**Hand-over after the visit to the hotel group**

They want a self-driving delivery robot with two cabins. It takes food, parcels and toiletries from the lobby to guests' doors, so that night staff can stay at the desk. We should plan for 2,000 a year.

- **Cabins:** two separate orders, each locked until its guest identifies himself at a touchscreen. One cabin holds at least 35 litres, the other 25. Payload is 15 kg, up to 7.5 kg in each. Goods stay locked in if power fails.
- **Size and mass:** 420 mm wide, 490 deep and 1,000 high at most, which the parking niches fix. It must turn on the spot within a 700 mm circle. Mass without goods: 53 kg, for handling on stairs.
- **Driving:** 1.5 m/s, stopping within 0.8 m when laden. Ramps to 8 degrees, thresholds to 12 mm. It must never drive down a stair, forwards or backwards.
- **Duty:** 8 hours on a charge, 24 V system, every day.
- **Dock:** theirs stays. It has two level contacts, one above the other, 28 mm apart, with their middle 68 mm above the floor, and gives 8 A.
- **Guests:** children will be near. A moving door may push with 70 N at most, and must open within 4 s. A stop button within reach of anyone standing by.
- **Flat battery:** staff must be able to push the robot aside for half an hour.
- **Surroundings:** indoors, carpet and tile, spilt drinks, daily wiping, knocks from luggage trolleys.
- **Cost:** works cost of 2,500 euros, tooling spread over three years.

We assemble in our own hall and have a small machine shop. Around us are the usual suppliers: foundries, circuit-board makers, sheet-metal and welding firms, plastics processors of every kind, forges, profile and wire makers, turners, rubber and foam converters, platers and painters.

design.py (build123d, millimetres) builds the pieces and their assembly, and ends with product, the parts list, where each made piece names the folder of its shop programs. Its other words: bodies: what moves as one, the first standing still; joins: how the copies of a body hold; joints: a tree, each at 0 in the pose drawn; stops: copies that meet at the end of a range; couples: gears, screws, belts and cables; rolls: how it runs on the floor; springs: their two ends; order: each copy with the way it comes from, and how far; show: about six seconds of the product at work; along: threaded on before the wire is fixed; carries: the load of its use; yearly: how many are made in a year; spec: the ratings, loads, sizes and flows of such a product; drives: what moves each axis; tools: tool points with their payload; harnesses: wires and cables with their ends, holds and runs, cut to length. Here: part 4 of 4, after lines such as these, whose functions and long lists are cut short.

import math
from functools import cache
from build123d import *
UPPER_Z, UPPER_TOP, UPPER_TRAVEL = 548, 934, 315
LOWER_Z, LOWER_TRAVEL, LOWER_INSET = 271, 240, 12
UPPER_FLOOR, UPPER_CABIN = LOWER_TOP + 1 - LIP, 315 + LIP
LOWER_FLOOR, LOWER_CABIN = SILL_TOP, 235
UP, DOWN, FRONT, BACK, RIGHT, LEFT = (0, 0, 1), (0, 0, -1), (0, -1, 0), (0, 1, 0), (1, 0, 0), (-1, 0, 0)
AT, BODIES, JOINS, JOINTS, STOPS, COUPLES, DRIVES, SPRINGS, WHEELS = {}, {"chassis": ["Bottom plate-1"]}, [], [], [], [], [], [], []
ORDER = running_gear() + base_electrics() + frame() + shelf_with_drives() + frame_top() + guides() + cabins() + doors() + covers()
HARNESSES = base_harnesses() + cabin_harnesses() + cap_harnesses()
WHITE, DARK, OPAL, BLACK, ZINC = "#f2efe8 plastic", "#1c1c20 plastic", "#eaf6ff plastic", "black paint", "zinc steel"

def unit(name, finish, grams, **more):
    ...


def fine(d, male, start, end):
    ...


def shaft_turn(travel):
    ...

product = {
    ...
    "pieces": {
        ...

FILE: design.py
        "Nut M18": unit("panel nut M18 x 1", ZINC, 7, threads=fine(18, False, 0, 4)),
        "Nut M20": unit("panel nut M20 x 1", ZINC, 4, threads=fine(20, False, 0, 3)),
        "Screw M3x4": {"bought": "ISO7380 M3x4"},
        "Screw M3x6": {"bought": "ISO7380 M3x6"},
        "Screw M3x8": {"bought": "ISO7380 M3x8"},
        "Screw M3x12": {"bought": "ISO7380 M3x12"},
        "Screw M3x16": {"bought": "ISO7380 M3x16"},
        "Screw M3x25": {"bought": "ISO10642 M3x25"},
        "Screw M4x6": {"bought": "ISO7380 M4x6"},
        "Screw M4x8": {"bought": "ISO7380 M4x8"},
        "Screw M4x20": {"bought": "ISO7380 M4x20"},
        "Screw M5x8": {"bought": "ISO7380 M5x8"},
        "Screw M5x12": {"bought": "ISO7380 M5x12"},
        "Screw M5x20": {"bought": "ISO7380 M5x20"},
        "Screw M6x16": {"bought": "ISO7380 M6x16"},
        "Screw M8x16": {"bought": "ISO7380 M8x16"},
        "Cap screw M3x8": {"bought": "ISO4762 M3x8"},
        "Cap screw M5x30": {"bought": "ISO4762 M5x30"},
        "Cap screw M5x40": {"bought": "ISO4762 M5x40"},
        "Tapping screw": {"bought": "TAPPING 2.9x9.5"},
        "Set screw": {"bought": "ISO4026 M3x6"},
        "Nut M3": {"bought": "ISO4032 M3"},
        "Nut M4": {"bought": "ISO4032 M4"},
        "Clinch nut": {"bought": "CLINCH M4"},
        "Standoff": {"bought": "STANDOFF M3x8"},
        "Stud": {"bought": "STUD M3x12"},
        "Panel pin": {"bought": "STUD M4x12"},
        "Insert M3": {"bought": "INSERT M3x4"},
        "Insert M4": {"bought": "INSERT M4x6"},
        "E-clip": {"bought": "DIN6799 8"},
    },
    "bodies": BODIES, "joins": JOINS, "joints": JOINTS, "stops": STOPS, "couples": COUPLES, "springs": SPRINGS, "drives": DRIVES,
    "rolls": {"along": FRONT, "wheels": WHEELS},
    "tools": [{"on": "Upper liner-1", "at": (0, 0, UPPER_FLOOR), "payload_kg": 7.5}, {"on": "Lower liner-1", "at": (0, 0, LOWER_FLOOR), "payload_kg": 7.5}],
    "carries": [{"on": ["Upper liner-1"], "newtons": 75}, {"on": ["Lower liner-1"], "newtons": 75}],
    "harnesses": HARNESSES,
    "order": ORDER,
    "show": [{"light": True, "seconds": 0.3}, {"move": {"roll": 600}, "seconds": 1.5},
             {"move": {"upper shaft": shaft_turn(UPPER_TRAVEL)}, "seconds": 1.3}, {"move": {"upper shaft": 0}, "seconds": 1.1},
             {"move": {"lower shaft": shaft_turn(LOWER_TRAVEL)}, "seconds": 1.1}, {"move": {"lower shaft": 0}, "seconds": 1}],
    "spec": {"size": [420, 490, 1000], "grams": 53000, "volts": 24, "run_hours": 8},
}
